**Kick-off: 1000 A automatic transfer switch panel**

Hospitals, data rooms and pumping stations with a standby generator need one floor-standing cabinet that feeds their load from the mains or from the generator. It must change over by itself when the mains fails and change back when it returns. We plan 500 a year.

What customers ask for:

- 400 V, 50 Hz, three phases and a switched neutral. All four conductors carry 1000 A continuously, in rooms up to 40 °C.
- The two sources must never be connected together, even if a contact sticks.
- Fault current of 25 kA until the customer's own breakers upstream clear it. The panel itself need not trip.
- 8 kV impulse withstand on the main circuit.
- Change-over from one source to the other within 3.5 s of the command.
- An off position between the two sources that can be locked with the site's padlocks, which have 6 mm shackles.
- Change-over by hand when there is no supply at all. A slow or hesitant hand must not leave the contacts half closed, and the motor must not start while someone is working the switch.
- Hand operation takes place with the door open and the copper live, so live parts must be out of reach.
- The generator must get its start signal even when the mains is dead.
- Protection to IP54 with the door shut.
- Single-core power cables come up through the floor and end in lugs for M12 bolts.
- Over everything that sticks out, with the door shut: at most 900 mm wide, 750 mm deep and 2000 mm high, so that it passes plant-room doors upright.
- At most 220 kg without power cables, and liftable by crane.

Processes, suppliers and the inner layout are open. Please come back with a design and an honest list of what still has to be tested.

**Design reasoning**

**One shaft, so that there is never a choice of two**

The load is 1000 A × 400 V × √3, about 690 kVA. At 25 kA the first current peak is about 2.1 times higher, 52.5 kA. The rule that matters most is that the sources never meet.

Two motorised circuit-breakers would do the switching, but they bring two drives and a trip function that nobody asked for, and the exclusion then hangs on an added interlock. I take two four-pole load-break switches worked by one shaft: 0° is mains, 90° is off, 180° is generator.

Side by side, at 80 mm a pole, the two need 8 × 80 mm plus 85 mm for a mechanism and 108 mm for the motor unit, together 833 mm. Even a cabinet at the 900 mm limit leaves only about 780 mm between its uprights. One above the other would fit, but the shaft could no longer run straight through both, and a linkage would come between them. So they stand one behind the other: two decks 116 mm deep with a 20 mm gap, 252 mm in all. Mains is at the rear and the generator in front.

Each deck has a crank on the shaft and a slide with a cam track. The crank pin, on a 30 mm radius, drives the slide during one quarter turn and runs idle in an arc during the other. The two mechanisms are turned over against each other, so one idles while the other works. The idle slide can shift by 3.3 mm at most, where the arc crosses the slot for the shaft; it needs 14 mm to reach its dead centre. If a knife welds, the pin still pushes its slide. Either the contact tears free or the shaft stops short of off, and the other deck stays open.

**Fast contacts from a slow hand**

If the shaft turned the contacts directly, a hesitant hand would draw an arc for as long as it hesitated. Springs have to do the switching. The slide carries a rack that turns a lever with over-centre springs through half a turn: π × 1.5 × 12 / 2 = 28.3 mm of travel. The pin rises 2 × 30 × sin 45° = 42.4 mm, so 14.1 mm is lost motion. The pin therefore pushes the slide only to dead centre, at 59° of each quarter, and from there the springs throw it ahead of hand or motor. The shaft is still 31° short at that moment, so a four-point star with two sprung balls draws it on to its mark.

I estimate 78 N m at the shaft. With 93 % efficiency, a gear motor of 7.5 N m at 140 rpm needs at least 11.2:1. One pair with a 17-tooth pinion of module 2 would need a wheel of 380 mm on a switch 200 mm high. Two stages, 51:17 and 72:17, give 12.7 with a 148 mm wheel that fits between the decks. At 93 % efficiency that is 89 N m and 66°/s.

The handle pushes a pin back inside its socket, which opens a switch in the motor's command line whatever the selector says. The padlock latch pulls out only at off. It lifts a bolt into a notch of a steel collar on the shaft; the shaft is then barred and the handle can't enter far enough to engage. The latch's padlock hole is 6.3 mm.

**Copper, arcs and a 25 kA fault**

Each pole breaks twice: four knives on a rotor turn by 70° and leave two fixed contacts. The knives have 344 mm² together, 2.9 A/mm², rising to 4.1 over the short neck at their pin hole. The phase bars, and the neutral's on the load side, are pairs of 50 × 5 mm, 2 A/mm² on average. On the load side the two bars of a pair start from different decks; judged by their lengths, the rear one takes about two thirds of the current when the mains is on, 2.7 A/mm². Bridges of 50 × 8 mm join the upper terminals of the two decks. Bars 50 mm wide at 80 mm pitch stand 30 mm apart.

Each knife lies in a steel channel, so that fault current draws the pair on to its finger instead of blowing it off. Steel plates split and cool the arc. The gas leaves through slots above and below, behind the shield.

**A cabinet that opens from behind**

The load lugs sit about 480 mm behind the cabinet's front. A folded one-piece shell has fewer joints but would shut them in, so I use a welded frame with sides, back and roof that unscrew. Door and panels close on foam. Four filter vents, two low and two high, let warm air rise out without a fan. The gland plates are aluminium, since steel round a single 1000 A core runs hot. A 4 mm polycarbonate shield covers the copper; its cut-out gives access to the selector, socket and padlock latch, and the handle hangs on its front.

The controller is fed from both sources ahead of the switch. It holds the start relay in while the mains is sound, and the relay's break contact starts the generator. Losing the mains therefore gives the signal.

**Making 500 a year**

There are 16 pole halves in a panel, 8000 a year. I shape them so that two alike close a pole, and one mould for glass-filled polyester makes them all. This material stands the heat beside an arc. Rotors and mechanism cases are moulded in glass-filled polyamide, which swells in damp, so the rotor journals get 0.55 mm of clearance. Knives (16,000) and arc plates (32,000) are stamped. Cranks and rotor drivers are investment cast, then broached and ground where they fit. Cam slides are laser-cut with milled, nitrided tracks.

Uprights and width rails share one section, roll-formed from punched coil. Panels are laser-cut and folded. Straight copper bars are sawn and drilled; bent ones are cut from plate with inside radii of at least one thickness.

I buy the gear motor, controller, relays, fuse holders, microswitches, vents, ducts and fasteners.

The frame is welded, coated and set on its plinth. Each pole is closed round its rotor, and each mechanism is built in its lid. Shaft and main wheel join the two decks, long studs clamp the poles to the mechanisms, then the motor unit and the copper go on. The finished switch enters from the front on to two carriers. The wired control plate, door, shield, panels and roof follow.

**Check against the brief**

- Size: met. 816 mm over the vents, 665 mm from door handle to rear screws, 1760 mm over the lifting eyes.
- Mass: about 180 kg by estimate, against 220; to be weighed. For the crane, four M12 eyes screw into blocks welded to the frame; the lift is to be tested.
- Sources never joined: the geometry above keeps them apart. Whether the drive holds when the motor pushes against a welded knife is to be tested.
- Change-over: met at rated speed, 180 / 66 = 2.7 s. Starting under load is to be tested.
- Changing over by itself, and back: the controller senses both sources and is wired to command either way; its settings and the full sequence are to be tested.
- 1000 A at 40 °C: to be tested. On the neutral's load side a single 50 × 5 mm bar would carry 4 A/mm², and 5.5 at its bolt holes. Handbooks allow such a bar about 600 A in free air, so the neutral has a pair like the phases. The weak spot is the rear bar of each pair: it still takes about 670 A, more than that figure. It must be thicker, sized for the larger share it then draws and for the heat in the cabinet, before the test is worth running.
- 25 kA: missed as a stand-alone rating. Neighbouring bars push with 2 × 10⁻⁷ × 52,500² / 0.08 = 6.9 kN per metre, and the load bars have no brace. As drawn, they need a current-limiting device upstream and load cables cleated to the rear rail. To meet the brief they must get an insulating brace fixed to the frame, worked out from this force. The contacts are to be tested.
- 8 kV: to be tested. IP54: to be tested.
- Padlock at off: the shaft is barred and the hole takes a 6 mm shackle; whether the site's padlocks pass the shield's 37 mm notch is to be tested. Motor dead with the handle fully in: met; over the first few millimetres, where the handle just engages, missed. The square grips before the switch opens, so the spigot's round nose must be longer, with the ball that holds the handle set behind it; whether the remaining square carries the shaft's torque, with the stronger springs named below, has to be worked out. Generator start with dead mains: met. M12 lugs from below: met, but between the paired source bars the lugs must fill a gap of 15 mm or be packed out.
- Hand operation without supply: met, but heavy. Even at the ends of the 300 mm handle, 78 N m takes 260 N from each hand.
- Slow hand: the springs finish each stroke from dead centre, but their margin is small; to be tested.
- Live parts out of reach: missed at one hole, otherwise to be tested. A handle stored beside the switch would need a gap of about 65 mm in the shield there, enough for an arm. So the cut-out ends in front of the switch's end plate, and the handle is stowed in front of the shield. A slit of about 12 mm stays between shield and switch. Below the padlock latch the shield's notch also leaves a hole of 37 × 18 mm, which lets a finger through; the generator's neutral terminal is only about 75 mm from it, and the standard test finger is 80 mm long. A barrier behind the notch must close that way and leave the latch free; the test must include this hole.

Other trade-offs remain. The springs give an estimated 8.5 N m where they pick up the rotors, which need 6 to 8, so greased contacts matter. Stronger springs must give a clear margin over greased contacts, and motor and handle must be sized again to match, with the change-over still inside 3.5 s and the handle no heavier to turn. The motor has only 14 % in hand. The voltage leads are unfused between the bars and their fuse holders, and each stays live while its source is. They must be double-insulated, short-circuit-proof cable under 3 m long, for which the ducts may need more room.

The model that follows doesn't yet have six of these changes: the brace for the load bars, the thicker rear load bars, the barrier behind the shield's notch, the longer nose of the handle's spigot, the stronger springs with their motor and handle, and the cable for the voltage leads. Please don't release it for building before all six are in.

design.py (build123d, millimetres) builds the pieces and their assembly, and ends with product, the parts list, where each made piece names the folder of its shop programs. Its other words: bodies: what moves as one, the first standing still; joins: how the copies of a body hold; joints: a tree, each at 0 in the pose drawn; stops: copies that meet at the end of a range; loops: pins that close a linkage; couples: gears, screws, belts and cables; followers: pushed along until they touch; springs: their two ends; order: each copy with the way it comes from, and how far; show: about six seconds of the product at work; along: threaded on before the wire is fixed; pushed: stays until it is moved on; yearly: how many are made in a year; spec: the ratings, loads, sizes and flows of such a product; drives: what moves each axis; tools: tool points with their payload; harnesses: wires and cables with their ends, holds and runs, cut to length. Part 1 of 8:

FILE: design.py
"""Automatic transfer switch panel, 1000 A, 400 V, four poles: door open, switch in position I."""
from math import acos, atan2, cos, degrees, hypot, pi, radians, sin, sqrt, tan

from build123d import *


# ---------------------------------------------------------------- Sizes: cabinet
WIDTH, DEPTH, HEIGHT = 800, 600, 1600
BASE_Z, PLINTH_FLANGE = 100, 85
SHEET, PLATE, HEAVY = 1.5, 2, 2.5  # steel gauges, bent to an inside radius of one thickness
GRID, PILOT, CLEAR = 25, 4.3, 6  # hole pitch; pilot and clearance hole of the 5.5 frame screw
SMALL_PILOT, SMALL_CLEAR = 3.3, 4.5  # the same for the 4.2 screw
M6_CLEAR, M8_CLEAR, M10_CLEAR = 6.6, 9, 11
CLINCH = {4: (5.4, 7.9, 2), 6: (8.7, 11, 4)}  # self-clinching nuts: hole, body, height
RIVET_NUT_D, RIVET_NUT_HEAD, RIVET_NUT_BULB, RIVET_NUT_THREAD = 9, 10, 11.5, (-4, -11)  # blind rivet nut M6, as set
CONE_WASHER = {8: (8.4, 18, 2), 10: (10.5, 23, 2.5), 12: (13, 29, 3)}  # DIN 6796, pressed flat: bore, outside, thickness
CONE_T = {d: sizes[2] for d, sizes in CONE_WASHER.items()}
DRAFT, DEEP_DRAFT, DIE_DRAFT = 0.5, 1, 1  # of mouldings, of their deep cores, of die castings
ROOT_R = 0.8  # inside corners of mouldings and castings
WINDOW_HOLE = (14, 10.5)
OPEN_X, POST_D, POST_CHAMFER = 347, 55, 9  # half the clear opening; depth of the frame section
LIP_W, GUTTER_Y = 12, 20  # sealing lip, and the floor of the gutter beside it
SEAT_W = 20  # the flange of the frame section that the gasket of a side bears on
SEAT_Y = GUTTER_Y + SHEET + SEAT_W / 2
SIDE_X = WIDTH / 2 - SHEET
POST_W = SIDE_X - OPEN_X
MID_Y, MID_Z, TOP_Z = DEPTH / 2, BASE_Z + HEIGHT / 2, BASE_Z + HEIGHT
GASKET_W, GASKET_FREE, GASKET_GAP = 12, 3, 2  # foam under sides, roof and gland plates; washers stop it at two thirds
SKIN_X, ROOF_Z, PLINTH_H = WIDTH / 2 + GASKET_GAP, TOP_Z + GASKET_GAP, BASE_Z - PLATE
OPEN_Z = HEIGHT / 2 - POST_W
SILL_Z = MID_Z - OPEN_Z
POST_WINDOW_Y, POST_SCREW_Y = 22, 35
POST_SCREW_U, POST_WINDOW_U, GUTTER_U = 17, 34, 20.5  # outward from the opening
POST_HOLES, POST_END_HOLE = 57, 6.5  # a round hole ends the row of windows in an upright's back
GUTTER_X = OPEN_X + GUTTER_U
BASE_INNER_X, BASE_FOOT_X, BASE_BOLT_X, BASE_BOLT_Y = 315, 280, 298, 220
SIDE_SCREW_YS, SIDE_SCREW_Z, SEAT_SCREW_Z = (-190, 0, 190), 25, 260
SEAT_SCREWS = [(y, z) for y in (SEAT_Y - MID_Y, MID_Y - SEAT_Y) for z in (-SEAT_SCREW_Z, SEAT_SCREW_Z)]
SIDE_SCREWS = [(y, z) for y in SIDE_SCREW_YS for z in (SIDE_SCREW_Z - HEIGHT / 2, HEIGHT / 2 - SIDE_SCREW_Z)] + SEAT_SCREWS
EYE_BLOCK, EYE_THREAD, EYE_WASHER_T = (45, 25, 30), 12, 1
EYE_X, EYE_Y = SIDE_X - SHEET - EYE_BLOCK[0] / 2, MID_Y - POST_D - EYE_BLOCK[1] / 2
GLAND_W, GLAND_D, GLAND_T, GLAND_Y, FLOOR_OPENING = 550, 190, 3, 97, (500, 126)
FLOOR_SCREWS = [(x, y) for x in (-250, 0, 250) for y in (-85, 85)]  # about the middle of a gland plate
PLINTH_X, PLINTH_SCREW_X, PLINTH_SCREW_ZS = 398, 380, (25, 75)
SIDE_RETURN, FIT, PRESS = 26, 0.2, 0.03
VENT_Y, VENT_DZ, VENT_BODY, VENT_DEEP = 278, 585, 118, 18
VENT_FACE, VENT_ROOM, VENT_WALL, LOUVRE_H, LOUVRE_CATCH, MAT_T = 150, 113, 2, 6, -1.4, 12
MAT_Z = VENT_WALL - SHEET - VENT_DEEP
PANEL_W, PANEL_H, PANEL_RIM = 792, 1616, 17  # door and back
SEAL_GAP, SEAL_FREE, BACK_SCREW_ZS = 5, 8, (-720, -240, 240, 720)

# ---------------------------------------------------------------- Sizes: door (given shut, heights from mid-height)
HINGE_X, HINGE_ZS = 385, (-640, 0, 640)
HINGE_H, LEAF_H, KNUCKLE_D, HINGE_PIN_D, HINGE_PIN_L, HINGE_FOOT, HINGE_RIB = 60, 20, 9.6, 5, 68, 6, 4
HINGE_LEFT, HINGE_GAP = OPEN_X + LIP_W + 1.5 - HINGE_X, LEAF_H / 2 + FIT
LEAF_REACH, LEAF_CURL = 20, 275
KNURL_L, KNURL_OVER = 12, 0.08  # of the hinge pin
DOOR_ANGLE, DOOR_STAYED, DOOR_MOST = 112, 118, 120  # as it stands; at the end of its stay; unhooked, against its hinges
HINGE_STOP = (PANEL_W / 2 - PLATE - HINGE_X) * sin(radians(DOOR_MOST)) + (PANEL_RIM - PLATE - SEAL_GAP) * cos(radians(DOOR_MOST))
STAY_ON_DOOR, STAY_ON_FRAME = (150, 22), (100, POST_SCREW_Y)
STAY_W, STAY_DROP, STAY_SLEEVE_D, STAY_SLEEVE_L, STAY_WASHER_T = 20, 8, 10, 3, 1.6
STAY_Z = OPEN_Z - STAY_DROP - STAY_SLEEVE_L
STAY_REACH = ((Vector(STAY_ON_DOOR) - (HINGE_X, 0)).rotate(Axis.Z, DOOR_STAYED) + (HINGE_X, 0) - STAY_ON_FRAME).length
STIFFENER_W, STIFFENER_H, STIFFENER_X = 20, 15, 334
STIFFENER_L, STIFFENER_SCREWS = 1450, (-600, 0, 600)
DOOR_RAIL_L, DOOR_RAIL_SCREWS = 640, (-287.5, 287.5)
DOOR_DUCT_X, DOOR_DUCT_Z, DOOR_DUCT_L = 100, 355, 340
DOOR_RAIL_ZS = (-715, DOOR_DUCT_Z, 715)
BUSH_L, WELD_FLANGE = STIFFENER_H - SHEET, 1
DOOR_STUD, DOOR_EARTH_LABEL = (300, -636), (284, -640)
BUSH_FOOT, STUD_FOOT = 16, 12  # flanges that are welded to the door
KEEPER_ZS, KEEPER_XS, KEEPER_FOOT, KEEPER_TAB = (-640, -17, 640), (-6, 7), 4, 23
ROLLER_D, ROLLER_L, ROLLER_Z, ROLLER_PIN = 10, 9, 35.5, 4
LOCK_X, LOCK_Z, LOCK_CRANK, LOCK_SCREW_DZ = -370, 100, 17, 32
LOCK_CRANK_T, LOCK_PIN_D = 4, 5
LOCK_STROKE = LOCK_CRANK * sqrt(2)
ROD_X, ROD_W, ROD_T, ROD_END, ROD_HEAD_T, ROD_PLAY = -384, 16, 5, 9, 2, 0.4
ROD_GUIDE_ZS = sorted([z + KEEPER_TAB for z in KEEPER_ZS] + [LOCK_Z + 50])  # beside each tab when it is locked, and over the crank
ROD_Y = BUSH_L - SEAL_GAP
STIFFENER_BUSHES = [(x, z) for x in (-STIFFENER_X, STIFFENER_X) for z in STIFFENER_SCREWS] + [(x, z) for z in DOOR_RAIL_ZS for x in DOOR_RAIL_SCREWS]
ROD_BUSHES = [(ROD_X, z) for z in ROD_GUIDE_ZS]
ROLLER_AT, ROLLER_X = (ROD_Y - 0.1 - ROLLER_D / 2, ROLLER_Z), KEEPER_XS[0] + ROLLER_L
CONTROLLER_Z, CONTROLLER_CUT, CONTROLLER_BEZEL, STOP_Z = 520, 138, 144, 250

# ---------------------------------------------------------------- Sizes: rails, shield, control gear
RAIL_X = OPEN_X - SHEET
RAIL_L, RAIL_SQUARE = 576, 9
SIDE_RAIL_ZS, CONTROL_RAIL_ZS, EARTH_Z = (837.5, 1062.5), (1350, 1575), 400
CARRIER_Y, CARRIER_H, CARRIER_D, CARRIER_BOLT_Y = 385, 50, 25, 437.5
CABLE_RAIL_L, CABLE_RAIL_H, CABLE_RAIL_T = 710, 30, 10
ANGLE_RISE, ANGLE_REACH = 16, POST_D - POST_SCREW_Y
CABLE_SCREW_X = OPEN_X - ANGLE_RISE
FRONT_RAIL_Y, REAR_RAIL_Z = 180, 637.5
SHIELD_Y, SHIELD_T, SHIELD_X, SHIELD_ZS = 92, 4, 340, (155, 1302)
SHIELD_TOP, SHIELD_TOP_X, SHIELD_BEND = 80, 278, 6
SHIELD_CUT_X, SHIELD_CUT_Z, SHIELD_NOTCH = (-262, -59), (867, 993), (37, 821)  # the cut-out ends over the switch's end plate
HOLDER_X, HOLDER_Z = -165, 600  # the handle's holder, on the front of the shield
BRACKET_ZS, BRACKET_H, BRACKET_W, SHIELD_SCREW_X = (237.5, 762.5, 1262.5), 50, 47, 313
CONTROL_Y, CONTROL_ZS, CONTROL_SCREW_Y = 195, (1313, 1600), 225
DEVICE_PLATE_X, DEVICE_PLATE_TOP = (-207, 323), 1537
DEVICE_SCREWS = [(x, z) for x in (-197, 314) for z in (1365, 1492)]
DUCT_W, DUCT_DEEP, DUCT_WALL, DUCT_PITCH, DUCT_SLOT = 40, 80, 1.5, 10, 4
DUCT_X, DUCT_L, DUCT_ZS, DUCT_SCREW = 59, 494, (1338, 1512), 200
LINK_W = 25
LINK_X, LINK_Z = DUCT_X + (DUCT_L - LINK_W) / 2, sum(DUCT_ZS) / 2
LINK_L, LINK_SCREW = DUCT_ZS[1] - DUCT_ZS[0] - DUCT_W - 1, 45
RISER_DUCT_Y, RISER_DUCT_Z, RISER_DUCT_L, RISER_DUCT_DEEP = 150, 846, 940, 60
RISER_DUCT_SCREWS = (EARTH_Z, SIDE_RAIL_ZS[0] - GRID / 2, SIDE_RAIL_ZS[1] + GRID / 2)
DOOR_DUCT_W, DOOR_DUCT_DEEP, DOOR_DUCT_SCREW = 60, 40, 125
DIN_X, DIN_Z, DIN_L, DIN_H, DIN_SCREW = 48, 1433, 464, 7.5, 200
DUCT_SCREWS = [(DUCT_X + x, z) for z in DUCT_ZS for x in (-DUCT_SCREW, DUCT_SCREW)] + [(LINK_X, LINK_Z + z) for z in (-LINK_SCREW, LINK_SCREW)]
DIN_SCREWS = [(DIN_X + x, DIN_Z) for x in (-DIN_SCREW, DIN_SCREW)]
WIRE_RISE, LUG_T, LUG_L, LOCK_WASHER_T = 18, 0.8, 22, 0.7  # wire entries above the rail; ring lugs
WIRE_Y, FUSE_REACH, TERMINAL_REACH = CONTROL_Y - DIN_H - WIRE_RISE, 36, 26
TIER_RISE, FUNNEL = 17, 3  # from one tier of clamps to the next; depth of a wire entry
SOCKET_TIERS, SLIM_TIERS, DECK_TIERS = (41, 31), (45, 35, 25), (36, 19)  # faces of the tiers, from the middle of the rail
FILTER_TAB_X, FILTER_REACH, FILTER_TAB_RISE, RECEPTACLE_L = 10, 22, 30, 22
RISER_LANE_X = DUCT_X + DUCT_L / 2 - 7  # the last slot of the ducts
RELAY_X, SLIM_RELAY_X, FILTER_X = -72, -50, 151
RELAY_PINS = [(x, y) for x in (-3.75, 3.75) for y in (-11, -6, -1, 11)]
FUSE_X, FUSE_PITCH, FUSES = -27, 17.5, 9
TERMINAL_X, TERMINAL_PITCH, TERMINALS = 184, 9, 6
DECK_TERMINAL_XS, END_STOP_XS = (245.5, 252.5), (-84, -59, -41, 126, 175, 237.7, 260.3)
EARTH_Y, EARTH_L, EARTH_W, EARTH_T, EARTH_STAND = 412.5, 240, 30, 8, 32
EARTH_FIX_YS, EARTH_STUD_YS, EARTH_WIRE_YS = (-100, 100), (-48, 0, 48), (-80, -69)
EARTH_X = RAIL_X - EARTH_STAND - EARTH_T
BOND_W, BOND_T, BOND_X, BOND_Z = 20, 5, 365, EARTH_Z - GRID  # copper from the earth bar to the frame and the carriers: 25 kA for 0.4 s
FRAME_LUG_Y, FRAME_LUG_Z, EARTH_LABEL_D = 37, 275, 16
PLATE_LUG = (332, 1410)
MARKER_L, MARKER_BORE, LOAD_MARKER_BORE, MARKER_WALL = 9, 3.3, 4.3, 0.6
MOUNT_W, MOUNT_H = 13, 3.2  # adhesive mount for a cable tie
BRIDGE_SLOT, BRIDGE_PITCH = (4, 1.6), 6  # a tie goes through two slots of a moulded wall
DUCT_LABEL, DUCT_LABEL_Z = (75, 36), 417
CONDUIT_D, CONDUIT_TIE, TIE_EYE_Z = 26, (328, 28, 1490), 1500  # corrugated conduit, smooth over its crests
CONDUIT_BORE, CONDUIT_CLIP_X, CONDUIT_CLIP_RISE = 19, 14, DOOR_DUCT_DEEP / 2 - DUCT_WALL  # a clip's ring, from its screw
PLATE_CLIP, DOOR_CLIP_X = (CONDUIT_TIE[0], 1560), 75  # screws of the clips at the conduit's ends: on the control plate, and deep in the door duct
RISER_ENTRIES = {"loom": (-1, (811, 821)), "auxiliary": (-1, (961,)), "load": (-1, (1111,)),  # front or rear wall, and its broken-out fingers
                 "earth": (1, (501,)), "source I": (1, (851,))}
RISER_BRIDGES = {"earth": (160, 441), "auxiliary": (139, 1051)}  # tie slots in its floor
RISER_CLIP, RISER_CLIP_BORE, RISER_CLIP_RISE, RISER_CLIP_FOOT = (156, 1190), 16.5, 13, 19  # on its floor, round the whole loom
CONTROLLER_DEEP, HEADER_H, HEADER_W, HEADER_Z, HEADER_PITCH, HEADER_ROOM = 44, 10, 18, 55, 5.08, (15.4, 8.2)
CONTROLLER_PLUGS = {"source I": (-35, -1, 7), "source II": (5, -1, 7), "load": (45, -1, 3),  # x, lower or upper row, ways
                    "contacts": (-40, 1, 3), "commands": (-12, 1, 4), "supply": (20, 1, 5)}
CONTROLLER_MOUNT, CONTROLLER_LANE_X, STOP_DEEP, STOP_CLAMP_PITCH, STOP_LANE_X = (56, 20), 85, 42, 9, 15

# ---------------------------------------------------------------- Sizes: switch (y from the face of the front deck, z from the shaft)
SWITCH_Y, SWITCH_Z = 110, 956
POLES, POLE_W, MECH_W, OPERATOR_W, END_W = 4, 80, 85, 108, 13
SHAFT_X = -103.5
POLE_XS = [SHAFT_X + MECH_W / 2 + POLE_W * (k + 0.5) for k in range(POLES)]
OPERATOR_X = SHAFT_X - (MECH_W + OPERATOR_W) / 2
SWITCH_XS = (OPERATOR_X - OPERATOR_W / 2, POLE_XS[-1] + POLE_W / 2)
DECK_D, DECK_H, DECK_GAP = 116, 200, 20
SWITCH_D = 2 * DECK_D + DECK_GAP
DECK_YS = (SWITCH_D - DECK_D / 2, DECK_D / 2)  # I at the rear, II in front
FIX_W, FIX_H = 556.5, 230  # M10 fixing centres
FIX_OUT = (FIX_W - SWITCH_XS[1] + SWITCH_XS[0]) / 2
COVER_T, COVER_D, COVER_LINES, CATCH, CATCH_Y = 2, 17, (51.5, 64.5), 0.7, 9.5
LINE_W, LINE_DEEP = 1.2, 0.7
PANE_W, PANE_H = 42, 57
TONGUE_Z, GAP_COVER_Z, DECK_TAB, CHIN = 94, DECK_H / 2 - 0.5, (26, 4), 15
SHROUD_YS, SHROUD_NOTCH, SHROUD_DEEP = (-36, 17), (6, 12), 1.8  # notches for terminal shrouds, from the middle of a deck
STUD_Y, STUD_Z, WEB_Z = 48, 72, 97
END_SCREWS = [(y, z) for y in (40, 155) for z in (-45, 45)]
HOLDER_SCREW, HANDLE_L, HANDLE_SPIGOT, HOLDER_H, HOLDER_T = 45, 300, 14, 25, 3.6
GRIP_XS, GRIP_W, HANDLE_HUB, HANDLE_WALL = (22, 50), 42, 56, 3.2
END_RECESS, STANDOFF_D, STANDOFF_L = 0.4, 7.1, 10  # clinch standoff M4
PLUNGER_X, PLUNGER_D, PLUNGER_L, PLUNGER_BALL, PLUNGER_LIFT = -7, 5, 7, 4, 1  # spring plunger in the handle's spigot
PLUNGER_RIM = sqrt(PLUNGER_LIFT * (PLUNGER_BALL - PLUNGER_LIFT))
HOLDER_LEDGE = HOLDER_H + PLUNGER_X + PLUNGER_RIM

# Pole
POLE_WALL, GAS_SLOT_YS, POLE_CATCH_W = 4, (26, 39), 20
BAFFLE_Z, REST_Z, COMB_H, LAP = 86, 68, 5, 2
BAR_W, TERMINAL_T, TERMINAL_END, BOLT_Z, BAR_HOLE = 50, 15, 154, 128, 13.5
TERMINAL_TAP = (-8, 107)
NOTCH_DEEP, NOTCH_ZS = 3, (DECK_H / 2 - POLE_WALL - 0.4, DECK_H / 2)
FINGER_X, FINGER_W, FINGER_ZS, FINGER_BEVEL = 13, 10, (36, 60), (1.5, 4)
KNIFE_R, KNIFE_W, KNIFE_T, KNIFE_LEAD, FOLLOW_UP, PACK_PIN = 52, 22, 4, 1, 0.75, 6
IRON_T, IRON_L, IRON_GAP, IRON_TAIL = 2.5, 64, 2, (18, 92)
BOW_T, BOW_W, BOW_L, BOW_FLAT, BOW_FREE = 0.5, 18, 54, 14, 12  # free, each arm stands 12 degrees steeper
CLASP_T, CLASP_W, PIN_HEAD, PIN_HEAD_D, PIN_NECK, BARB_W = 1.5, 44, 2, 28, 5.2, 4
BOW_ROOM = 2 * (FINGER_X - FINGER_W / 2 - KNIFE_T - IRON_T)
IRON_X = FINGER_X + FINGER_W / 2 + KNIFE_T
PACK_X, PACK_W = IRON_X + IRON_T + BOW_ROOM, KNIFE_W + FIT + 2 * IRON_T
ROTOR_D, ROTOR_WALL, JOURNAL_D, DOG_D, DOG_L, DOG_ROOT = 64, 3, 44, 36, 7.4, 0.6
ROTOR_JOURNAL, ROTOR_FLOAT = JOURNAL_D - FIT, 0.4  # leave the polyamide room to swell, warm and damp
ROTOR_TURN = 70  # open, the knives stand in the upper half of the window, with two gaps of 20
ROTOR_END, DOG_ANGLE = PACK_X + CLASP_T + ROTOR_WALL, ROTOR_TURN / 2
CELL_W, CELL_H, CELL_PITCH, CELL_RIB = 12.4, 5, 15, 2  # pockets of the drum
THRUST_ANGLE, STOP_ANGLE, STOP_PLAY, STOP_H, STOP_BORE = 20, 12, 1, 3.2, 55.4
BUFFER_D, BUFFER_BORE, BUFFER_T = ROTOR_D + 1, 49, 3
BUFFER_ANGLE = 180 - ROTOR_TURN - THRUST_ANGLE - 2 * STOP_PLAY
ARC_YS, ARC_R, ARC_H, ARC_T, ARC_LEG = (16, 23, 30, 37), 55, 32, 1.5, 10
ARC_SEATS = [(y, round(sqrt(ARC_R**2 - y**2)) - ARC_LEG) for y in ARC_YS]

# Mechanism: crank, cam slide, rack and pinion, toggle springs
CASE_WALL, SHAFT_SQ, HUB_D, SHOULDER_D, LEVER_SQ = 3, 12, 24, 28, 10
HUB_SQ, LEAD_IN, SHAFT_EDGE_R = SHAFT_SQ + 0.1, 1, 0.5
CASE_BOLT_X, CASE_BOLT_Z, CASE_RECESS, COVER_SEAT = 34, 88.5, 6, 3.5
INSERT_D, INSERT_L, FRAME_CORE_L, LID_CORE_L, LIP_Z = 7, 12, 14, 10, 46  # heat-set insert M6
INSERT_HEAD = 1.5  # of the inserts that the operator's sleeves stand on
RACK_M, RACK_TEETH, RACK_SHIFT, RACK_X, RACK_W, RACK_L, RACK_PLAY = 1.5, 12, 0.3, 32.5, 12, 64, 0.35
RACK_SCREWS, RACK_PINS, RACK_PIN = [(31.5, -20), (31.5, 20)], [(31.5, -28), (31.5, 28)], 4
RACK_THREAD_L, RACK_HOLE_L = 7.5, 9
RACK_Y = RACK_M * (RACK_TEETH / 2 + RACK_SHIFT)
STROKE = pi * RACK_M * RACK_TEETH / 2  # half a turn of the spring lever
CRANK_R, CRANK_PIN, CRANK_T, CRANK_ANGLE, CRANK_HUB_Y = 30, 8, 11, -45, 46
CRANK_Y, CRANK_PIN_L = 31, 18  # pressed flush with the arm's back, the pin stands out 1 less than the slide is thick
CRANK_RISE = CRANK_R / sqrt(2)
LOST_MOTION = 2 * CRANK_RISE - STROKE  # of the slide on the crank pin: the whole quarter turn that the lever makes past dead centre
SLIDE_Y, SLIDE_T, SLIDE_W, SLIDE_H = 22.5, 8, 76, 160
GUIDES, GUIDE_D, GUIDE_BAR, GUIDE_BOSS, LEDGE_Z = [(-9, -54), (-9, 54)], 12, 16, 18, 40
GUIDE_Y, GUIDE_SEAT_Y = SLIDE_Y + SLIDE_T + FIT, 44  # tops of the pillars' bosses in lid and frame
ARM_XS, PINION_XS, DRIVER_END = (14.2, 22.6), (26.2, 39), 46.5  # along the lever's axis
LEVER_D, SADDLE_X, SADDLE_HORN = 18, 24.5, 5  # the lever's inner bearing
TOGGLE_X, TOGGLE_R, TOGGLE_PIN, EYE_W, ANCHOR_Z = 11.5, 11, 8, 5, 75
SPRING_D, SPRING_WIRE, SPRING_COILS, SPRING_FREE = 21, 3.6, 9.5, 69
INNER_SPRING_D, INNER_WIRE, INNER_COILS, INNER_FREE, SPRING_NECK = 13.2, 2.2, 15, 68.5, 2  # nested in the toggle spring
ANCHOR_X, ANCHOR_D, ANCHOR_PIVOT, SPRING_ROD_D, COLLAR_T = MECH_W / 2 - 2 * FIT, 16, 12, 8, 3
SPRING_FOOT, SPRING_SEAT = 13, 4  # from the toggle pin and from the anchor to the ends of the spring
SPRING_ROD_L, ANCHOR_PIN, ANCHOR_PIN_L, ROD_SPARE = 85, 4, 40, 0.5  # the anchor's pin runs in a slot of the rod
TOGGLE_LEAN = degrees(atan2(TOGGLE_R, ANCHOR_Z))
SPRING_L = hypot(TOGGLE_R, ANCHOR_Z) - SPRING_FOOT - SPRING_SEAT
SET_SCREW_Y, SET_SCREW_L = 131.5, 12
BOSS_D, CAM_R, CAM_LIFT, CAM_LAND, CAM_RAMP = 30, 20.5, 1.5, 45, 12
MICRO_TURNS = (-134, -54, 54, 134)  # the cam works these switches up to 6, up to 86, from 94 and from 174 degrees of the shaft
MICRO_R, MICRO_T, MICRO_HOLES, MICRO_TAGS = 24, 6.4, [(x, -7.5) for x in (-4.75, 4.75)], (-7.5, 0, 7.5)  # subminiature switch 20 x 10
MICRO_TIP, MICRO_H, MICRO_TAG = MICRO_R - CAM_R - CAM_LIFT, 10, (0.5, 2, 3.5)
LID_BRIDGES = [(0, 47, 0), (34, 6, 90), (0, -63, 90), (-17, -80, 0)]  # for the leads of the position switches: x, z, slope of the leads
MICRO_PRESS, MICRO_SPARE = 1.2, 0.8  # how far a plunger is pressed, and the overtravel that it has left
KNOB_D, KNOB_H, KNOB_FOOT = 64, 18, -COVER_T - 0.3
SOCKET_FLOOR, SOCKET_FLANGE_YS, SPIGOT_L, CATCH_HOLE = -4, (KNOB_FOOT - 2.1, KNOB_FOOT - 0.9), 10, 3.5
CATCH_HOLE_Y = SOCKET_FLOOR - HANDLE_SPIGOT - PLUNGER_X
POINTER = [(-8, 7), (-17, 2, 1), (-17, -2, 1), (-8, -7)]
SEAM_SLOT_W, SEAM_SLOT_D, MOUTH_Z = 43, 1.5, 85
FLOOR_Y, BOSS_H, RIB_T = DECK_D / 2 - CASE_WALL, 5, 2
RIB_Y, BOLT_SUNK = FLOOR_Y - 4, PLATE + 0.3
JOURNAL_L = CASE_WALL + BOSS_H + FIT  # in the floor of a frame

# Index of the transfer shaft: two spring plungers draw a star on its end to I, 0 and II (y from the back of the switch)
STAR_ROOT, STAR_POINT, STAR_ROOT_R, STAR_CREST_R, STAR_FLANGE, STAR_YS = 10, 21, 4.5, 5.7, 30, (3, 25)
INDEX_W, INDEX_H, INDEX_T, INDEX_Y, INDEX_ROOM = 84, 50, 30, 15, STAR_FLANGE + 2
INDEX_SCREWS, INDEX_SEAT, INDEX_SINK, INDEX_BOSS = [(-32.5, -17), (32.5, 17)], 14, 9, (8.4, 12)
INDEX_THREAD, INDEX_L, INDEX_BALL, INDEX_LIFT, INDEX_PRESS = 20, 30, 12, 4.5, 0.3
STAR_FLANK = atan2(STAR_POINT / sqrt(2) - STAR_ROOT, STAR_POINT / sqrt(2))
INDEX_X = STAR_ROOT + INDEX_BALL / 2 / cos(STAR_FLANK)  # centre of a ball, seated
SHAFT_BACK = SWITCH_D + STAR_YS[1] - 1

# Handle interlock: the handle pushes a pin in, whose collar leaves the handle switch (y from the face of the front deck)
SOCKET_HUB_L, HUB_SLOT = 37, 5
SENSOR_D, SENSOR_TIP, SENSOR_BACK, SENSOR_TRAVEL, CROSS_PIN = 4.3, 4 - KNOB_H, SPIGOT_L + 7, 10.5, 4
CROSS_PIN_Y, SHAFT_FRONT = (SPIGOT_L + SENSOR_BACK) / 2, SENSOR_BACK + SENSOR_TRAVEL
COLLAR_R, COLLAR_BORE, COLLAR_YS, COLLAR_LAND = 20, SHOULDER_D + 0.3, (9, 22.5), 3
SENSOR_SPRING_D, SENSOR_WIRE, SENSOR_COILS, SENSOR_FREE, SENSOR_SPRING_L, SENSOR_HOLE = 4.6, 0.5, 20, 36, 30, 5
HANDLE_SWITCH_Y, HANDLE_SWITCH_Z = COLLAR_YS[1] - (COLLAR_LAND + MICRO_T) / 2, COLLAR_R + MICRO_TIP

# Auxiliary contacts under the right end plate: a cam on the last rotor of each deck works a switch while that deck is closed
AUX_CAM_R, AUX_CAM_LAND, AUX_CAM_XS, AUX_THREAD = 25, 8, (2 * FIT, DOG_L), 2
AUX_Z = AUX_CAM_R + CAM_LIFT + MICRO_TIP
AUX_EXIT_Y, AUX_EXIT_Z = 10, 26  # where their leads come out
AUX_MOUNTS = [(126, 58), (230, -22), (126, -58)]  # between the ribs of the end plate

# Padlock latch: it pulls out at 0 only. It lifts a bolt off the lock switch into a notch of the collar, which then neither turns nor lets the handle in
LATCH_Z, LATCH_PULL, LATCH_HEAD, LATCH_HEAD_T = -106.5, 12, (9, 10), 4
LATCH_W, LATCH_H, LATCH_GUIDE, LATCH_PIN_Y, LATCH_PIN_Z, LATCH_PIN = 4, 9.5, 12, 36, -1, 2.5
PADLOCK_Y, PADLOCK_HOLE = 6.8, 6.3  # for a shackle of 5 to 6
LATCH_SPRING_D, LATCH_WIRE, LATCH_COILS, LATCH_FREE = 12, 0.8, 5, 29
LATCH_SPRING_L, LATCH_PIN_HOLE = LATCH_PIN_Y - LATCH_PIN / 2 - LATCH_GUIDE, LATCH_PIN - 0.02
LOCK_BOLT_W, LOCK_BOLT_LIFT, LOCK_BOLT_BEND, HOOK_W, HOOK_H, EAR_X = 16, 4.5, 3, 10, 8, 6.5
COLLAR_END, CHEEK_Y = COLLAR_YS[1] + 3, 19  # back of the collar's notched rim; reach of the cheeks that guide the bolt
SPIGOT_NOSE = 3.5  # round, and longer than the handle can enter while the bolt is up
HOOK_Y, HOOK_Z, HOOK_WAY = COLLAR_YS[1] + 0.5, COLLAR_R + 0.5, HOOK_W + 2
LOCK_BOLT_Z = HOOK_Z + HOOK_H  # underside of its tab, at rest
LOCK_SWITCH_Y, LOCK_SWITCH_Z, LOCK_LEAD_AT, LOCK_LEAD_HOLE = 12, LOCK_BOLT_Z + MICRO_TIP, (21, -60), 9  # the hole passes the lead's plug
FRAME_BRIDGE_ZS, BRIDGE_SUNK = (20, -26), 1.2  # for that lead, in the frame's left wall

# Motor operator (x from its middle)
WHEEL_M, WHEEL_TEETH, PINION_TEETH, FIRST_M, FIRST_TEETH = 2, 72, 17, 1.5, 51
WHEEL_YS, FIRST_YS, BACKLASH = (117, 127), (80, 92), 0.05  # each tooth is thinned by so many modules
PINION_YS, MOTOR_PINION_YS = (WHEEL_YS[0] - 2, WHEEL_YS[1] + 2), (FIRST_YS[0] - 1, FIRST_YS[1] + 1)
LAY_D, LAY_SEAT, LAY_SHOULDER, BEARING_W, BEARING_LIP = 12, 12.005, 16, 8, 22  # bearing 6001 on k5
BEARING_SEAT, FLOATING_SEAT, BEARING_FLOAT = 27.985, 28.02, 0.5  # one is pressed into N7, the other slides in H7
FIRST_HUB_D, FIRST_HUB_Y, SLIP, END_GAP, END_WASHER_T = 24, 68, 0.015, 0.3, 1.5  # both keyed gears slip on, and are clamped by an end screw
END_THREAD_L, END_HOLE_L, MOTOR_SHOULDER = 11, 14, 12
MESH_SPREAD = 0.4  # the main wheel and its pinion lie in two mouldings: backlash 0.5
MOTOR_SHAFT_D, WHEEL_KEYWAY, MOTOR_KEYWAY, KEY_L, KEY_FLOOR = 10, (4, 7.8), (3, 6.4), 20, 3.5  # DIN 6885
KEY_Y = (FIRST_HUB_Y + FIRST_YS[1]) / 2
SEAM_Y, GEAR_PLATE_T, GEAR_PLATE_H, PILLAR_L, PILLAR_HOLE = 97, 10, DECK_H - 2 * CASE_WALL - FIT, 30, 5.5
TENON_W, TENON_OUT, TENON_ROOM = 20, 5, 0.5  # the gear plate's tenons reach through the case into mechanism and mounting plate
OPERATOR_RIB_H, SLEEVE_D, SLEEVE_BORE = 1.8, 10, 6.4
SLEEVE_L = OPERATOR_W - INSERT_HEAD  # through both walls: the screws clamp plate, sleeve and insert, and no plastic
MOTOR_Y = SEAM_Y + GEAR_PLATE_T
BEARING_PLATE_Y = MOTOR_Y + PILLAR_L
MOTOR_TIP = MOTOR_PINION_YS[0] + END_GAP - MOTOR_Y
LAY_X = SHAFT_X - OPERATOR_X - WHEEL_M * (WHEEL_TEETH + PINION_TEETH) / 2 - MESH_SPREAD
MOTOR_ANGLE = 180 - 11 * 360 / FIRST_TEETH
MOTOR_REACH = FIRST_M * (FIRST_TEETH + PINION_TEETH) / 2
MOTOR_AT = (LAY_X + MOTOR_REACH * cos(radians(MOTOR_ANGLE)), MOTOR_REACH * sin(radians(MOTOR_ANGLE)))
MOTOR_D, MOTOR_L, MOTOR_SPIGOT, MOTOR_SCREW, MOTOR_NM, MOTOR_RPM = 60, 128, 25, 17, 7.5, 140
MOTOR_SCREWS = [(MOTOR_AT[0] + x, MOTOR_AT[1] + z) for x in (-MOTOR_SCREW, MOTOR_SCREW) for z in (-MOTOR_SCREW, MOTOR_SCREW)]
GEAR_RATIO = WHEEL_TEETH * FIRST_TEETH / PINION_TEETH**2
PILLARS, LEAD_SLOT, GEAR_LUG = [(-38, 5), (-38, -55), (14, -55)], (-8, -78), (38, -78)
PLUG_PLATE_Y, PLUG_PLATE_XS, PLUG_PLATE_ZS, PLUG_PLATE_TIE = BEARING_PLATE_Y + GEAR_PLATE_T, (-46, 27), (-90, -46), (32, -55)
INNER_PLUGS = {"motor": (-26, 5.8, 10), "positions": (-6, 13.3, 7.3), "lock": (13, 4.3, 7.3)}  # x and cut-out of each housing in the plug plate
GEAR_MOUNT, MOTOR_MOUNT, MOTOR_LEAD_Y = (36, -62), (-26, -25), MOTOR_Y + MOTOR_L - 15
CASE_BRIDGE_Y, CASE_BRIDGE_ZS = 56, (0, -44)  # for the signal loom, in the front case's right wall
PLUG_TAB, FUSE_TAB, FUSE_TAB_PITCH, FUSE_DEEP, PLUG_DEEP = (0.8, 2.8, 7), (4.8, 0.5, 7), 6, 32, 10
CASE_SCREW_X, BOARD_SCREW_Y, BOARD_SCREW_Z, BLOCK_TOP, BLOCK_D = 43, 21, 86, 96.3, 8
BOARD_W, BOARD_H, BOARD_T, BOARD_R, BOARD_BACK = 96, 184, 1.6, 2, BOARD_SCREW_Y - BLOCK_D / 2
BOARD_Y = BOARD_BACK - BOARD_T
HEADERS = {"supply": (24.5, -56, 7.92), "motor": (-2.7, -56, 7.92), "positions": (-11, 48, 2.5),  # first pin and pitch
           "status": (15, 48, 2.5), "commands": (34, 48, 2.5), "lock": (39, 18, 2.5)}
PLUG_Y, PLUG_W, PLUG_D, TOP_PLUG_X, LOW_PLUG_XS, FUSE_CAP_AT = 28, 28, 10, 22, (-14, 18), (41, 38)
OPERATOR_CATCH_XS, OPERATOR_CATCH_W = (-28, 28), 10
SELECTOR_X, SELECTOR_Z, SELECTOR_TRAVEL, SELECTOR_KNOB, SELECTOR_H = -41, -27, 24, (11, 10), 14
SELECTOR_SLIDE, SELECTOR_T, SELECTOR_BACK = (16, 62), 1.4, 1.6
DETENT_BALL, DETENT_HOLE, DETENT_FLOOR = 6, 4, 1.6 - SELECTOR_H
DETENT_SPRING_D, DETENT_WIRE, DETENT_COILS, DETENT_FREE = 5.5, 0.6, 8, 14
DETENT_Y = SELECTOR_BACK - sqrt(DETENT_BALL**2 - DETENT_HOLE**2) / 2  # centre of the ball, seated
DETENT_SPRING_L = DETENT_Y - sqrt(DETENT_BALL**2 - (DETENT_SPRING_D - 2 * DETENT_WIRE)**2) / 2 - DETENT_FLOOR
PEG_X, PEG_D, PEG_Y = 5.5, 4, 14  # on the selector
MODE_SWITCH_AT = (SELECTOR_X + PEG_X, SELECTOR_Z + PEG_D / 2 + MICRO_TIP)

# Copper
BAR_T, BRIDGE_T, BRIDGE_BEND, BAR_START = 5, 8, 10, 104
BRIDGE_TOP, LOAD_TOP, LOAD_BACK, LOAD_HOLE_Z, LOAD_TAP_Z = 169, 205, 370, 124, 170
SOURCE_END, SOURCE_HOLE_Z, SOURCE_TAP_Z = 237, 211, 175
TERMINAL_FRONTS = [y - TERMINAL_T / 2 for y in DECK_YS]
TERMINAL_BACKS = [y + TERMINAL_T / 2 for y in DECK_YS]


# ---------------------------------------------------------------- Sketches and features
CUT = Mode.SUBTRACT
PLANES = {"x": Plane.YZ, "y": Plane.XZ, "z": Plane.XY}  # sketch axes: (y, z), (x, z), (x, y)
AXES = {"x": Axis.X, "y": Axis.Y, "z": Axis.Z}
CENTRE = [(0, 0)]


def both(size):
    return (-size, size)


def corners(u, v):
    return [(a, b) for a in both(u) for b in both(v)]


def row(count, pitch=GRID):
    """Evenly spaced places about zero."""
    return [(k - (count - 1) / 2) * pitch for k in range(count)]


def polar(radius, angle):
    return (radius * cos(radians(angle)), radius * sin(radians(angle)))


def lean(depth, draft=DRAFT):
    """How far a drafted face falls back over a depth."""
    return depth * tan(radians(draft))


def discs(d, at=CENTRE, bore=0):
    with BuildSketch() as sketch:
        with Locations(*at):
            Circle(d / 2)
            if bore:
                Circle(bore / 2, mode=CUT)
    return sketch.sketch


def rects(w, h, at=CENTRE, r=0):
    with BuildSketch() as sketch:
        with Locations(*at):
            RectangleRounded(w, h, r) if r else Rectangle(w, h)
    return sketch.sketch


def slots(length, w, at=CENTRE, angle=0):
    with BuildSketch() as sketch:
        with Locations(*at):
            SlotOverall(length, w, rotation=angle)
    return sketch.sketch


def tie_slots(*bridges):
    """The two slots beside each bridge: its place, and the slope of the leads that lie on it."""
    with BuildSketch() as sketch:
        with Locations(*[Pos(u, v) * Rot(0, 0, slope) for u, v, slope in bridges]):
            with Locations(*[(0, v) for v in row(2, BRIDGE_PITCH)]):
                RectangleRounded(*BRIDGE_SLOT, 0.5)
    return sketch.sketch


def hexagon(flats):
    with BuildSketch() as sketch:
        RegularPolygon(flats / 2, 6, major_radius=False)
    return sketch.sketch


def outline(points):
    """A polygon; a third number rounds that corner."""
    if sum(a[0] * b[1] - a[1] * b[0] for a, b in zip(points, points[1:] + points[:1])) < 0:
        points = points[::-1]
    with BuildSketch() as sketch:
        with BuildLine():
            Polyline(*[p[:2] for p in points], close=True)
        make_face()
        for u, v, r in (p for p in points if len(p) == 3):
            fillet(sketch.vertices().sort_by_distance((u, v, 0))[0], r)
    return sketch.sketch


def rounded(sketch, r):
    """The sketch with all its outer corners rounded."""
    return Sketch([Face(face.outer_wire().offset_2d(-r).offset_2d(r)) for face in sketch.faces()])


def mirrored(half):
    """A polygon that is symmetric about the sketch's second axis."""
    return outline(half + [(-u, *rest) for u, *rest in half[::-1] if u])


def folded(path, t, r=None):
    """The section of bent sheet: path is one face, the metal lies to its left, r is the inside radius."""
    points = [Vector(p) for p in path]
    ways = [(b - a).normalized() for a, b in zip(points, points[1:])]
    near, far, r = [], [], r or t
    for point, before, after in zip(points, ways[:1] + ways, ways + ways[-1:]):
        other = point + Vector(0, 0, 1).cross(before + after) * (t / (1 + before.dot(after)))
        turn = before.cross(after).Z
        radii = [(), ()] if abs(turn) < 1e-6 else [(r + t,), (r,)] if turn > 0 else [(r,), (r + t,)]
        near.append((point.X, point.Y, *radii[0]))
        far.append((other.X, other.Y, *radii[1]))
    return outline(near + far[::-1])


def channel(w, h, t):
    """A U with its back on the sketch's first axis."""
    return folded([(-w / 2, h), (-w / 2, 0), (w / 2, 0), (w / 2, h)], t)


def dogs(middle, angle, bore=DOG_D, d=JOURNAL_D):
    """Two opposite ring sectors of the rotor coupling."""
    with BuildSketch() as sketch:
        for start in (middle - angle / 2, middle - angle / 2 + 180):
            Polygon((0, 0), *[polar(d, start + angle * k / 2) for k in range(3)], align=None)
        Circle(d / 2, mode=Mode.INTERSECT)
        Circle(bore / 2, mode=CUT)
    return sketch.sketch


def gear(module, teeth, shift=0):
    """Involute teeth of 20 degrees, with one tooth on the first axis."""
    pitch = module * teeth / 2
    base, root, tip = pitch * cos(radians(20)), pitch + (shift - 1.25) * module, pitch + (shift + 1) * module
    involute = lambda r: tan(acos(base / r)) - acos(base / r)
    half = lambda r: degrees((pi / 2 + 2 * shift * tan(radians(20)) - BACKLASH) / teeth + involute(pitch) - involute(max(r, base)))
    low = max(root, base)
    radii = [low + (tip - low) * share for share in (0, 0.15, 0.4, 0.7, 1)]
    with BuildSketch() as sketch:
        with BuildLine():
            for k in range(teeth):
                at, step = 360 * k / teeth, 360 / teeth
                for side in both(1):
                    Spline(*[polar(r, at + side * half(r)) for r in radii])
                    if root < base:
                        Line(polar(root, at + side * half(root)), polar(base, at + side * half(base)))
                ThreePointArc(polar(tip, at - half(tip)), polar(tip, at), polar(tip, at + half(tip)))
                ThreePointArc(polar(root, at + half(root)), polar(root, at + step / 2), polar(root, at + step - half(root)))
        make_face()
    return sketch.sketch


def pad(axis, span, sketch, draft=0, mode=Mode.ADD):
    """Extrudes a sketch along an axis over span into the open part; with draft it narrows toward the span's end (widens, if negative)."""
    plane = PLANES[axis]
    start, end = (-s if axis == "y" else s for s in span)
    if draft:
        prisms = [Solid.extrude(face, (0, 0, abs(end - start))) for face in sketch.faces()]
        solids = [prism.draft(prism.faces().sort_by(Axis.Z)[1:-1], Plane.XY, draft) for prism in prisms]
        add([plane.offset(start).location * (s if end > start else s.mirror(Plane.XY)) for s in solids], mode=mode)
    else:
        extrude(plane.offset(min(start, end)).location * sketch, abs(end - start), dir=plane.z_dir, clean=mode != CUT, mode=mode)


def cut(axis, span, sketch, draft=0):
    pad(axis, span, sketch, draft, CUT)


def blend(axis, span, r=ROOT_R):
    """Rounds the roots of all walls of the open part that rise from the start of span toward its end."""
    height = lambda p: (tuple(p)["xyz".index(axis)] - span[0]) / (span[1] - span[0])
    floors = [face for face in faces() if all(abs(height(corner)) < 1e-4 for corner in face.vertices())]
    walls = {edge for face in faces() if height(face.center()) > 1e-3 for edge in face.edges()}
    fillet([edge for floor in floors for edge in floor.edges() if edge in walls], r)

def creases(shape):
    """The edges at which two faces meet at an angle."""
    normals = {}
    for face in shape.faces():
        for edge in face.edges():
            normals.setdefault(edge, []).append(face.normal_at(edge @ 0.5))
    return [edge for edge, (first, *others) in normals.items() if any(first.get_angle(other) > 10 for other in others)]


def punch(axis, span, sketch, draft, r):
    """What forms a pocket: its floor lies at the start of span, with rounded edges, and it widens toward the end."""
    with BuildPart() as steel:
        pad(axis, span, sketch, -draft)
        fillet(steel.edges().group_by(AXES[axis])[0 if span[0] < span[1] else -1], r)
    return steel.part


def pocket(axis, span, sketch, draft=DRAFT, r=ROOT_R):
    add(punch(axis, span, sketch, draft, r), mode=CUT)


def block(xs, ys, zs, mode=Mode.ADD):
    with Locations((sum(xs) / 2, sum(ys) / 2, sum(zs) / 2)):
        Box(*(abs(b - a) for a, b in (xs, ys, zs)), mode=mode)


def turned(axis, points, mode=Mode.ADD):
    """Revolves a profile of (radius, place on the axis) into the open part."""
    plane = {"x": Plane.YX, "y": Plane.XY, "z": Plane.XZ}[axis]
    revolve(plane.location * outline(points), AXES[axis], mode=mode)


def wall_bridges(x, places):
    """Tie bridges for upright leads in the wall whose outside lies at x; there the tie is sunk, as the wall lies against another."""
    inward = -1 if x > 0 else 1
    cut("x", (x, x + inward * (CASE_WALL + 1)), tie_slots(*[(y, z, 90) for y, z in places]), DRAFT)
    cut("x", (x, x + inward * BRIDGE_SUNK), rects(BRIDGE_PITCH + BRIDGE_SLOT[1] + 1, BRIDGE_SLOT[0] + 1, places, r=1), DRAFT)


def barbs(half, width, z, reach=0.6):
    """Two snap barbs on the x faces of a unit that is pushed toward -z through a wall whose back lies at z."""
    for side in both(1):
        pad("y", both(width / 2), outline([(side * (half - 0.5), z), (side * (half + reach), z), (side * half, z - 4), (side * (half - 0.5), z - 4)]))


# ---------------------------------------------------------------- Cabinet
def frame_member(length, inner_holes, back_holes):
    """The frame section along z: x points away from the opening, y into the cabinet. The flange beyond the gutter bears on the gasket of a side or the roof."""
    pad("z", both(length / 2), folded([(POST_W, POST_D), (POST_CHAMFER, POST_D), (0, POST_D - POST_CHAMFER), (0, 0),
                                       (LIP_W, 0), (LIP_W, GUTTER_Y), (POST_W, GUTTER_Y), (POST_W, GUTTER_Y + SEAT_W)], SHEET))
    cut("x", (0, SHEET), rects(*WINDOW_HOLE, [(POST_WINDOW_Y, z) for z in row(inner_holes)]))
    cut("x", (0, SHEET), discs(PILOT, [(POST_SCREW_Y, z) for z in row(inner_holes)]))
    cut("y", (POST_D - SHEET, POST_D), rects(*WINDOW_HOLE, [(POST_WINDOW_U, z) for z in row(back_holes)]))
    cut("y", (POST_D - SHEET, POST_D), discs(PILOT, [(POST_SCREW_U, z) for z in row(back_holes)]))


def upright(screw_zs=(), nut_seats=()):
    """The gutter lies outside the seal, so it has only the holes that this upright's screws and rivet nuts fill."""
    with BuildPart() as part:
        frame_member(HEIGHT, POST_HOLES, POST_HOLES)
        cut("y", (POST_D - SHEET, POST_D), discs(POST_END_HOLE, [(POST_WINDOW_U, z) for z in both(GRID * (POST_HOLES + 1) / 2)]))
        cut("x", (POST_W - SHEET, POST_W), discs(PILOT, [(SEAT_Y, z) for z in both(SEAT_SCREW_Z)]))
        if screw_zs:
            cut("y", (GUTTER_Y, GUTTER_Y + SHEET), discs(PILOT, [(GUTTER_U, z) for z in screw_zs]))
        if nut_seats:
            with Locations(*nut_seats):
                CounterSinkHole(RIVET_NUT_D / 2, RIVET_NUT_HEAD / 2, 2 * SHEET, 90)
    return part.part


def hinge_seats():
    """The last, in the inner wall, takes the door's earth lead."""
    return [Plane((GUTTER_U, GUTTER_Y, z), z_dir=(0, -1, 0)) for z in HINGE_ZS] + [Plane((0, FRAME_LUG_Y, FRAME_LUG_Z - MID_Z), z_dir=(-1, 0, 0))]


def keeper_seats():
    return [Plane((GUTTER_U, GUTTER_Y, -z), z_dir=(0, -1, 0)) for z in KEEPER_ZS]


def make_upright():
    return upright(screw_zs=BACK_SCREW_ZS)


def make_hinge_upright():
    return upright(nut_seats=hinge_seats())


def make_lock_upright():
    """It stands upside down."""
    return upright(nut_seats=keeper_seats())


def make_width_rail():
    with BuildPart() as part:
        frame_member(2 * OPEN_X, 27, 23)
    return part.part


def make_depth_rail():
    """Side member of the bottom and top frames; below, its foot takes the plinth bolts and the earth screw of the floor."""
    angle_ys = both(MID_Y - FRONT_RAIL_Y - ANGLE_REACH)
    with BuildPart() as part:
        pad("y", both(MID_Y - POST_D), folded([(SIDE_X, 0), (SIDE_X, POST_W), (BASE_INNER_X, POST_W), (BASE_INNER_X, SHEET), (BASE_FOOT_X, SHEET)], SHEET))
        windows = [(OPEN_X + POST_WINDOW_U, y) for y in row(19)] + [(CABLE_SCREW_X, y) for y in row(19) if y not in angle_ys]
        cut("z", (POST_W - SHEET, POST_W), rects(*WINDOW_HOLE, windows))
        cut("z", (POST_W - SHEET, POST_W), discs(PILOT, [(CABLE_SCREW_X + GRID / 2, y) for y in angle_ys]))
        cut("x", (SIDE_X - SHEET, SIDE_X), discs(PILOT, [(y, SIDE_SCREW_Z) for y in SIDE_SCREW_YS]))
        cut("z", (0, SHEET), discs(13, [(BASE_BOLT_X, y) for y in both(BASE_BOLT_Y)]))
        cut("z", (0, SHEET), discs(CLEAR, [(BASE_BOLT_X, 0)]))
    return part.part


def make_lifting_block():
    """Welded into a top corner, to the back of the upright and the flange of the depth rail, which take the eye's pull in their own planes."""
    w, d, h = EYE_BLOCK
    with BuildPart() as part:
        pad("z", (-h, 0), rects(w, d))
        cut("z", (-h, 0), discs(EYE_THREAD))
    return part.part


def make_plinth_beam():
    back = GUTTER_Y + PLINTH_FLANGE
    with BuildPart() as part:
        pad("x", both(PLINTH_X), folded([(back, PLINTH_H), (GUTTER_Y, PLINTH_H), (GUTTER_Y, 0), (back, 0)], PLATE))
        cut("z", (0, PLINTH_H), discs(14, [(x, MID_Y - BASE_BOLT_Y) for x in both(BASE_BOLT_X)]))  # frame bolts above, anchors below
        cut("y", (GUTTER_Y, GUTTER_Y + PLATE), discs(CLEAR, [(x, z) for x in both(PLINTH_SCREW_X) for z in PLINTH_SCREW_ZS]))
    return part.part


def make_plinth_side():
    end = MID_Y - GUTTER_Y - PLATE
    with BuildPart() as part:
        pad("z", (4.5, PLINTH_H - 4.5), folded([(PLINTH_X - 30, -end), (PLINTH_X, -end), (PLINTH_X, end), (PLINTH_X - 30, end)], PLATE))
        cut("y", both(end), discs(PILOT, [(PLINTH_SCREW_X, z) for z in PLINTH_SCREW_ZS]))
    return part.part


def rim_notches(out):
    """Room at the corners of roof and floor for the rims of door and back."""
    return rects(2 * (out - OPEN_X - LIP_W), 2 * (GUTTER_Y - 2 * SHEET), corners(out, MID_Y))


def make_floor_plate():
    """Closes the frame below, between it and the plinth; the cables come up through its two openings."""
    out, span = SKIN_X - SHEET, (-PLATE, 0)
    with BuildPart() as part:
        pad("z", span, rects(2 * out, DEPTH))
        cut("z", span, rim_notches(out))
        cut("z", span, rects(*FLOOR_OPENING, [(0, y) for y in both(GLAND_Y)], r=10))
        cut("z", span, discs(14, corners(BASE_BOLT_X, BASE_BOLT_Y)))
        cut("z", span, discs(PILOT, [(x, y + v) for y in both(GLAND_Y) for x, v in FLOOR_SCREWS] + [(x, 0) for x in both(BASE_BOLT_X)]))
    return part.part


def make_gland_plate():
    """Left blank for the installer's glands; aluminium, since steel round a single core of 1000 A would run hot."""
    with BuildPart() as part:
        pad("z", (0, GLAND_T), rects(GLAND_W, GLAND_D, r=5))
        cut("z", (0, GLAND_T), discs(CLEAR, FLOOR_SCREWS))
    return part.part


def gasket(outer, inner):
    """A ring of foam that is stuck to a panel at z = 0; drawn free."""
    with BuildPart() as part:
        pad("z", (0, GASKET_FREE), outer)
        cut("z", (0, GASKET_FREE), inner)
    return part.part


def make_gland_gasket():
    w, d = (size + 2 * PLATE for size in FLOOR_OPENING)
    return gasket(rects(w + 2 * GASKET_W, d + 2 * GASKET_W), rects(w, d))


def make_side_gasket():
    d = DEPTH - 2 * SEAT_Y + SEAT_W
    return gasket(rects(HEIGHT, d), rects(HEIGHT - 2 * GASKET_W, d - 2 * SEAT_W) + discs(12, [(z, y) for y, z in SEAT_SCREWS]))


def make_roof_gasket():
    """In front and behind it is wide enough to close the ends of the sealing lips."""
    out = SKIN_X - SHEET
    return gasket(rects(2 * out, DEPTH) - rim_notches(out), rects(2 * (out - GASKET_W), DEPTH - 2 * (GUTTER_Y + GASKET_W)))


def make_side_panel():
    out, end, skin = SKIN_X, MID_Y - GUTTER_Y + 2 * SHEET, (SKIN_X - SHEET, SKIN_X)
    with BuildPart() as part:
        pad("z", both(HEIGHT / 2), folded([(out - SIDE_RETURN, -end), (out, -end), (out, end), (out - SIDE_RETURN, end)], SHEET))
        cut("x", skin, rects(VENT_BODY + FIT, VENT_BODY + FIT, [(VENT_Y - MID_Y, z) for z in both(VENT_DZ)]))
        cut("x", skin, discs(CLEAR, SIDE_SCREWS))
    return part.part


def make_roof():
    out = SKIN_X + 0.5 + SHEET
    with BuildPart() as part:
        pad("y", both(MID_Y), folded([(out, -13), (out, SHEET), (-out, SHEET), (-out, -13)], SHEET))
        cut("z", (-13, SHEET), rim_notches(out))
        cut("z", (0, SHEET), discs(13, corners(EYE_X, EYE_Y)))
    return part.part


def tray(t):
    """A panel with four folded rims; the inside of its skin lies the seal's gap in front of y = 0."""
    face, rim = -SEAL_GAP - t, PANEL_RIM - SEAL_GAP - t
    x, z = PANEL_W / 2, PANEL_H / 2
    pad("z", both(z - 2 * t), folded([(-x, rim), (-x, face), (x, face), (x, rim)], t))
    pad("x", both(x - 2 * t), folded([(rim, z), (face, z), (face, -z), (rim, -z)], t))
    return (face, -SEAL_GAP)


def make_back_panel():
    with BuildPart() as part:
        skin = tray(SHEET)
        cut("y", skin, discs(CLEAR, [(x, z) for x in both(GUTTER_X) for z in BACK_SCREW_ZS]))
    return part.part
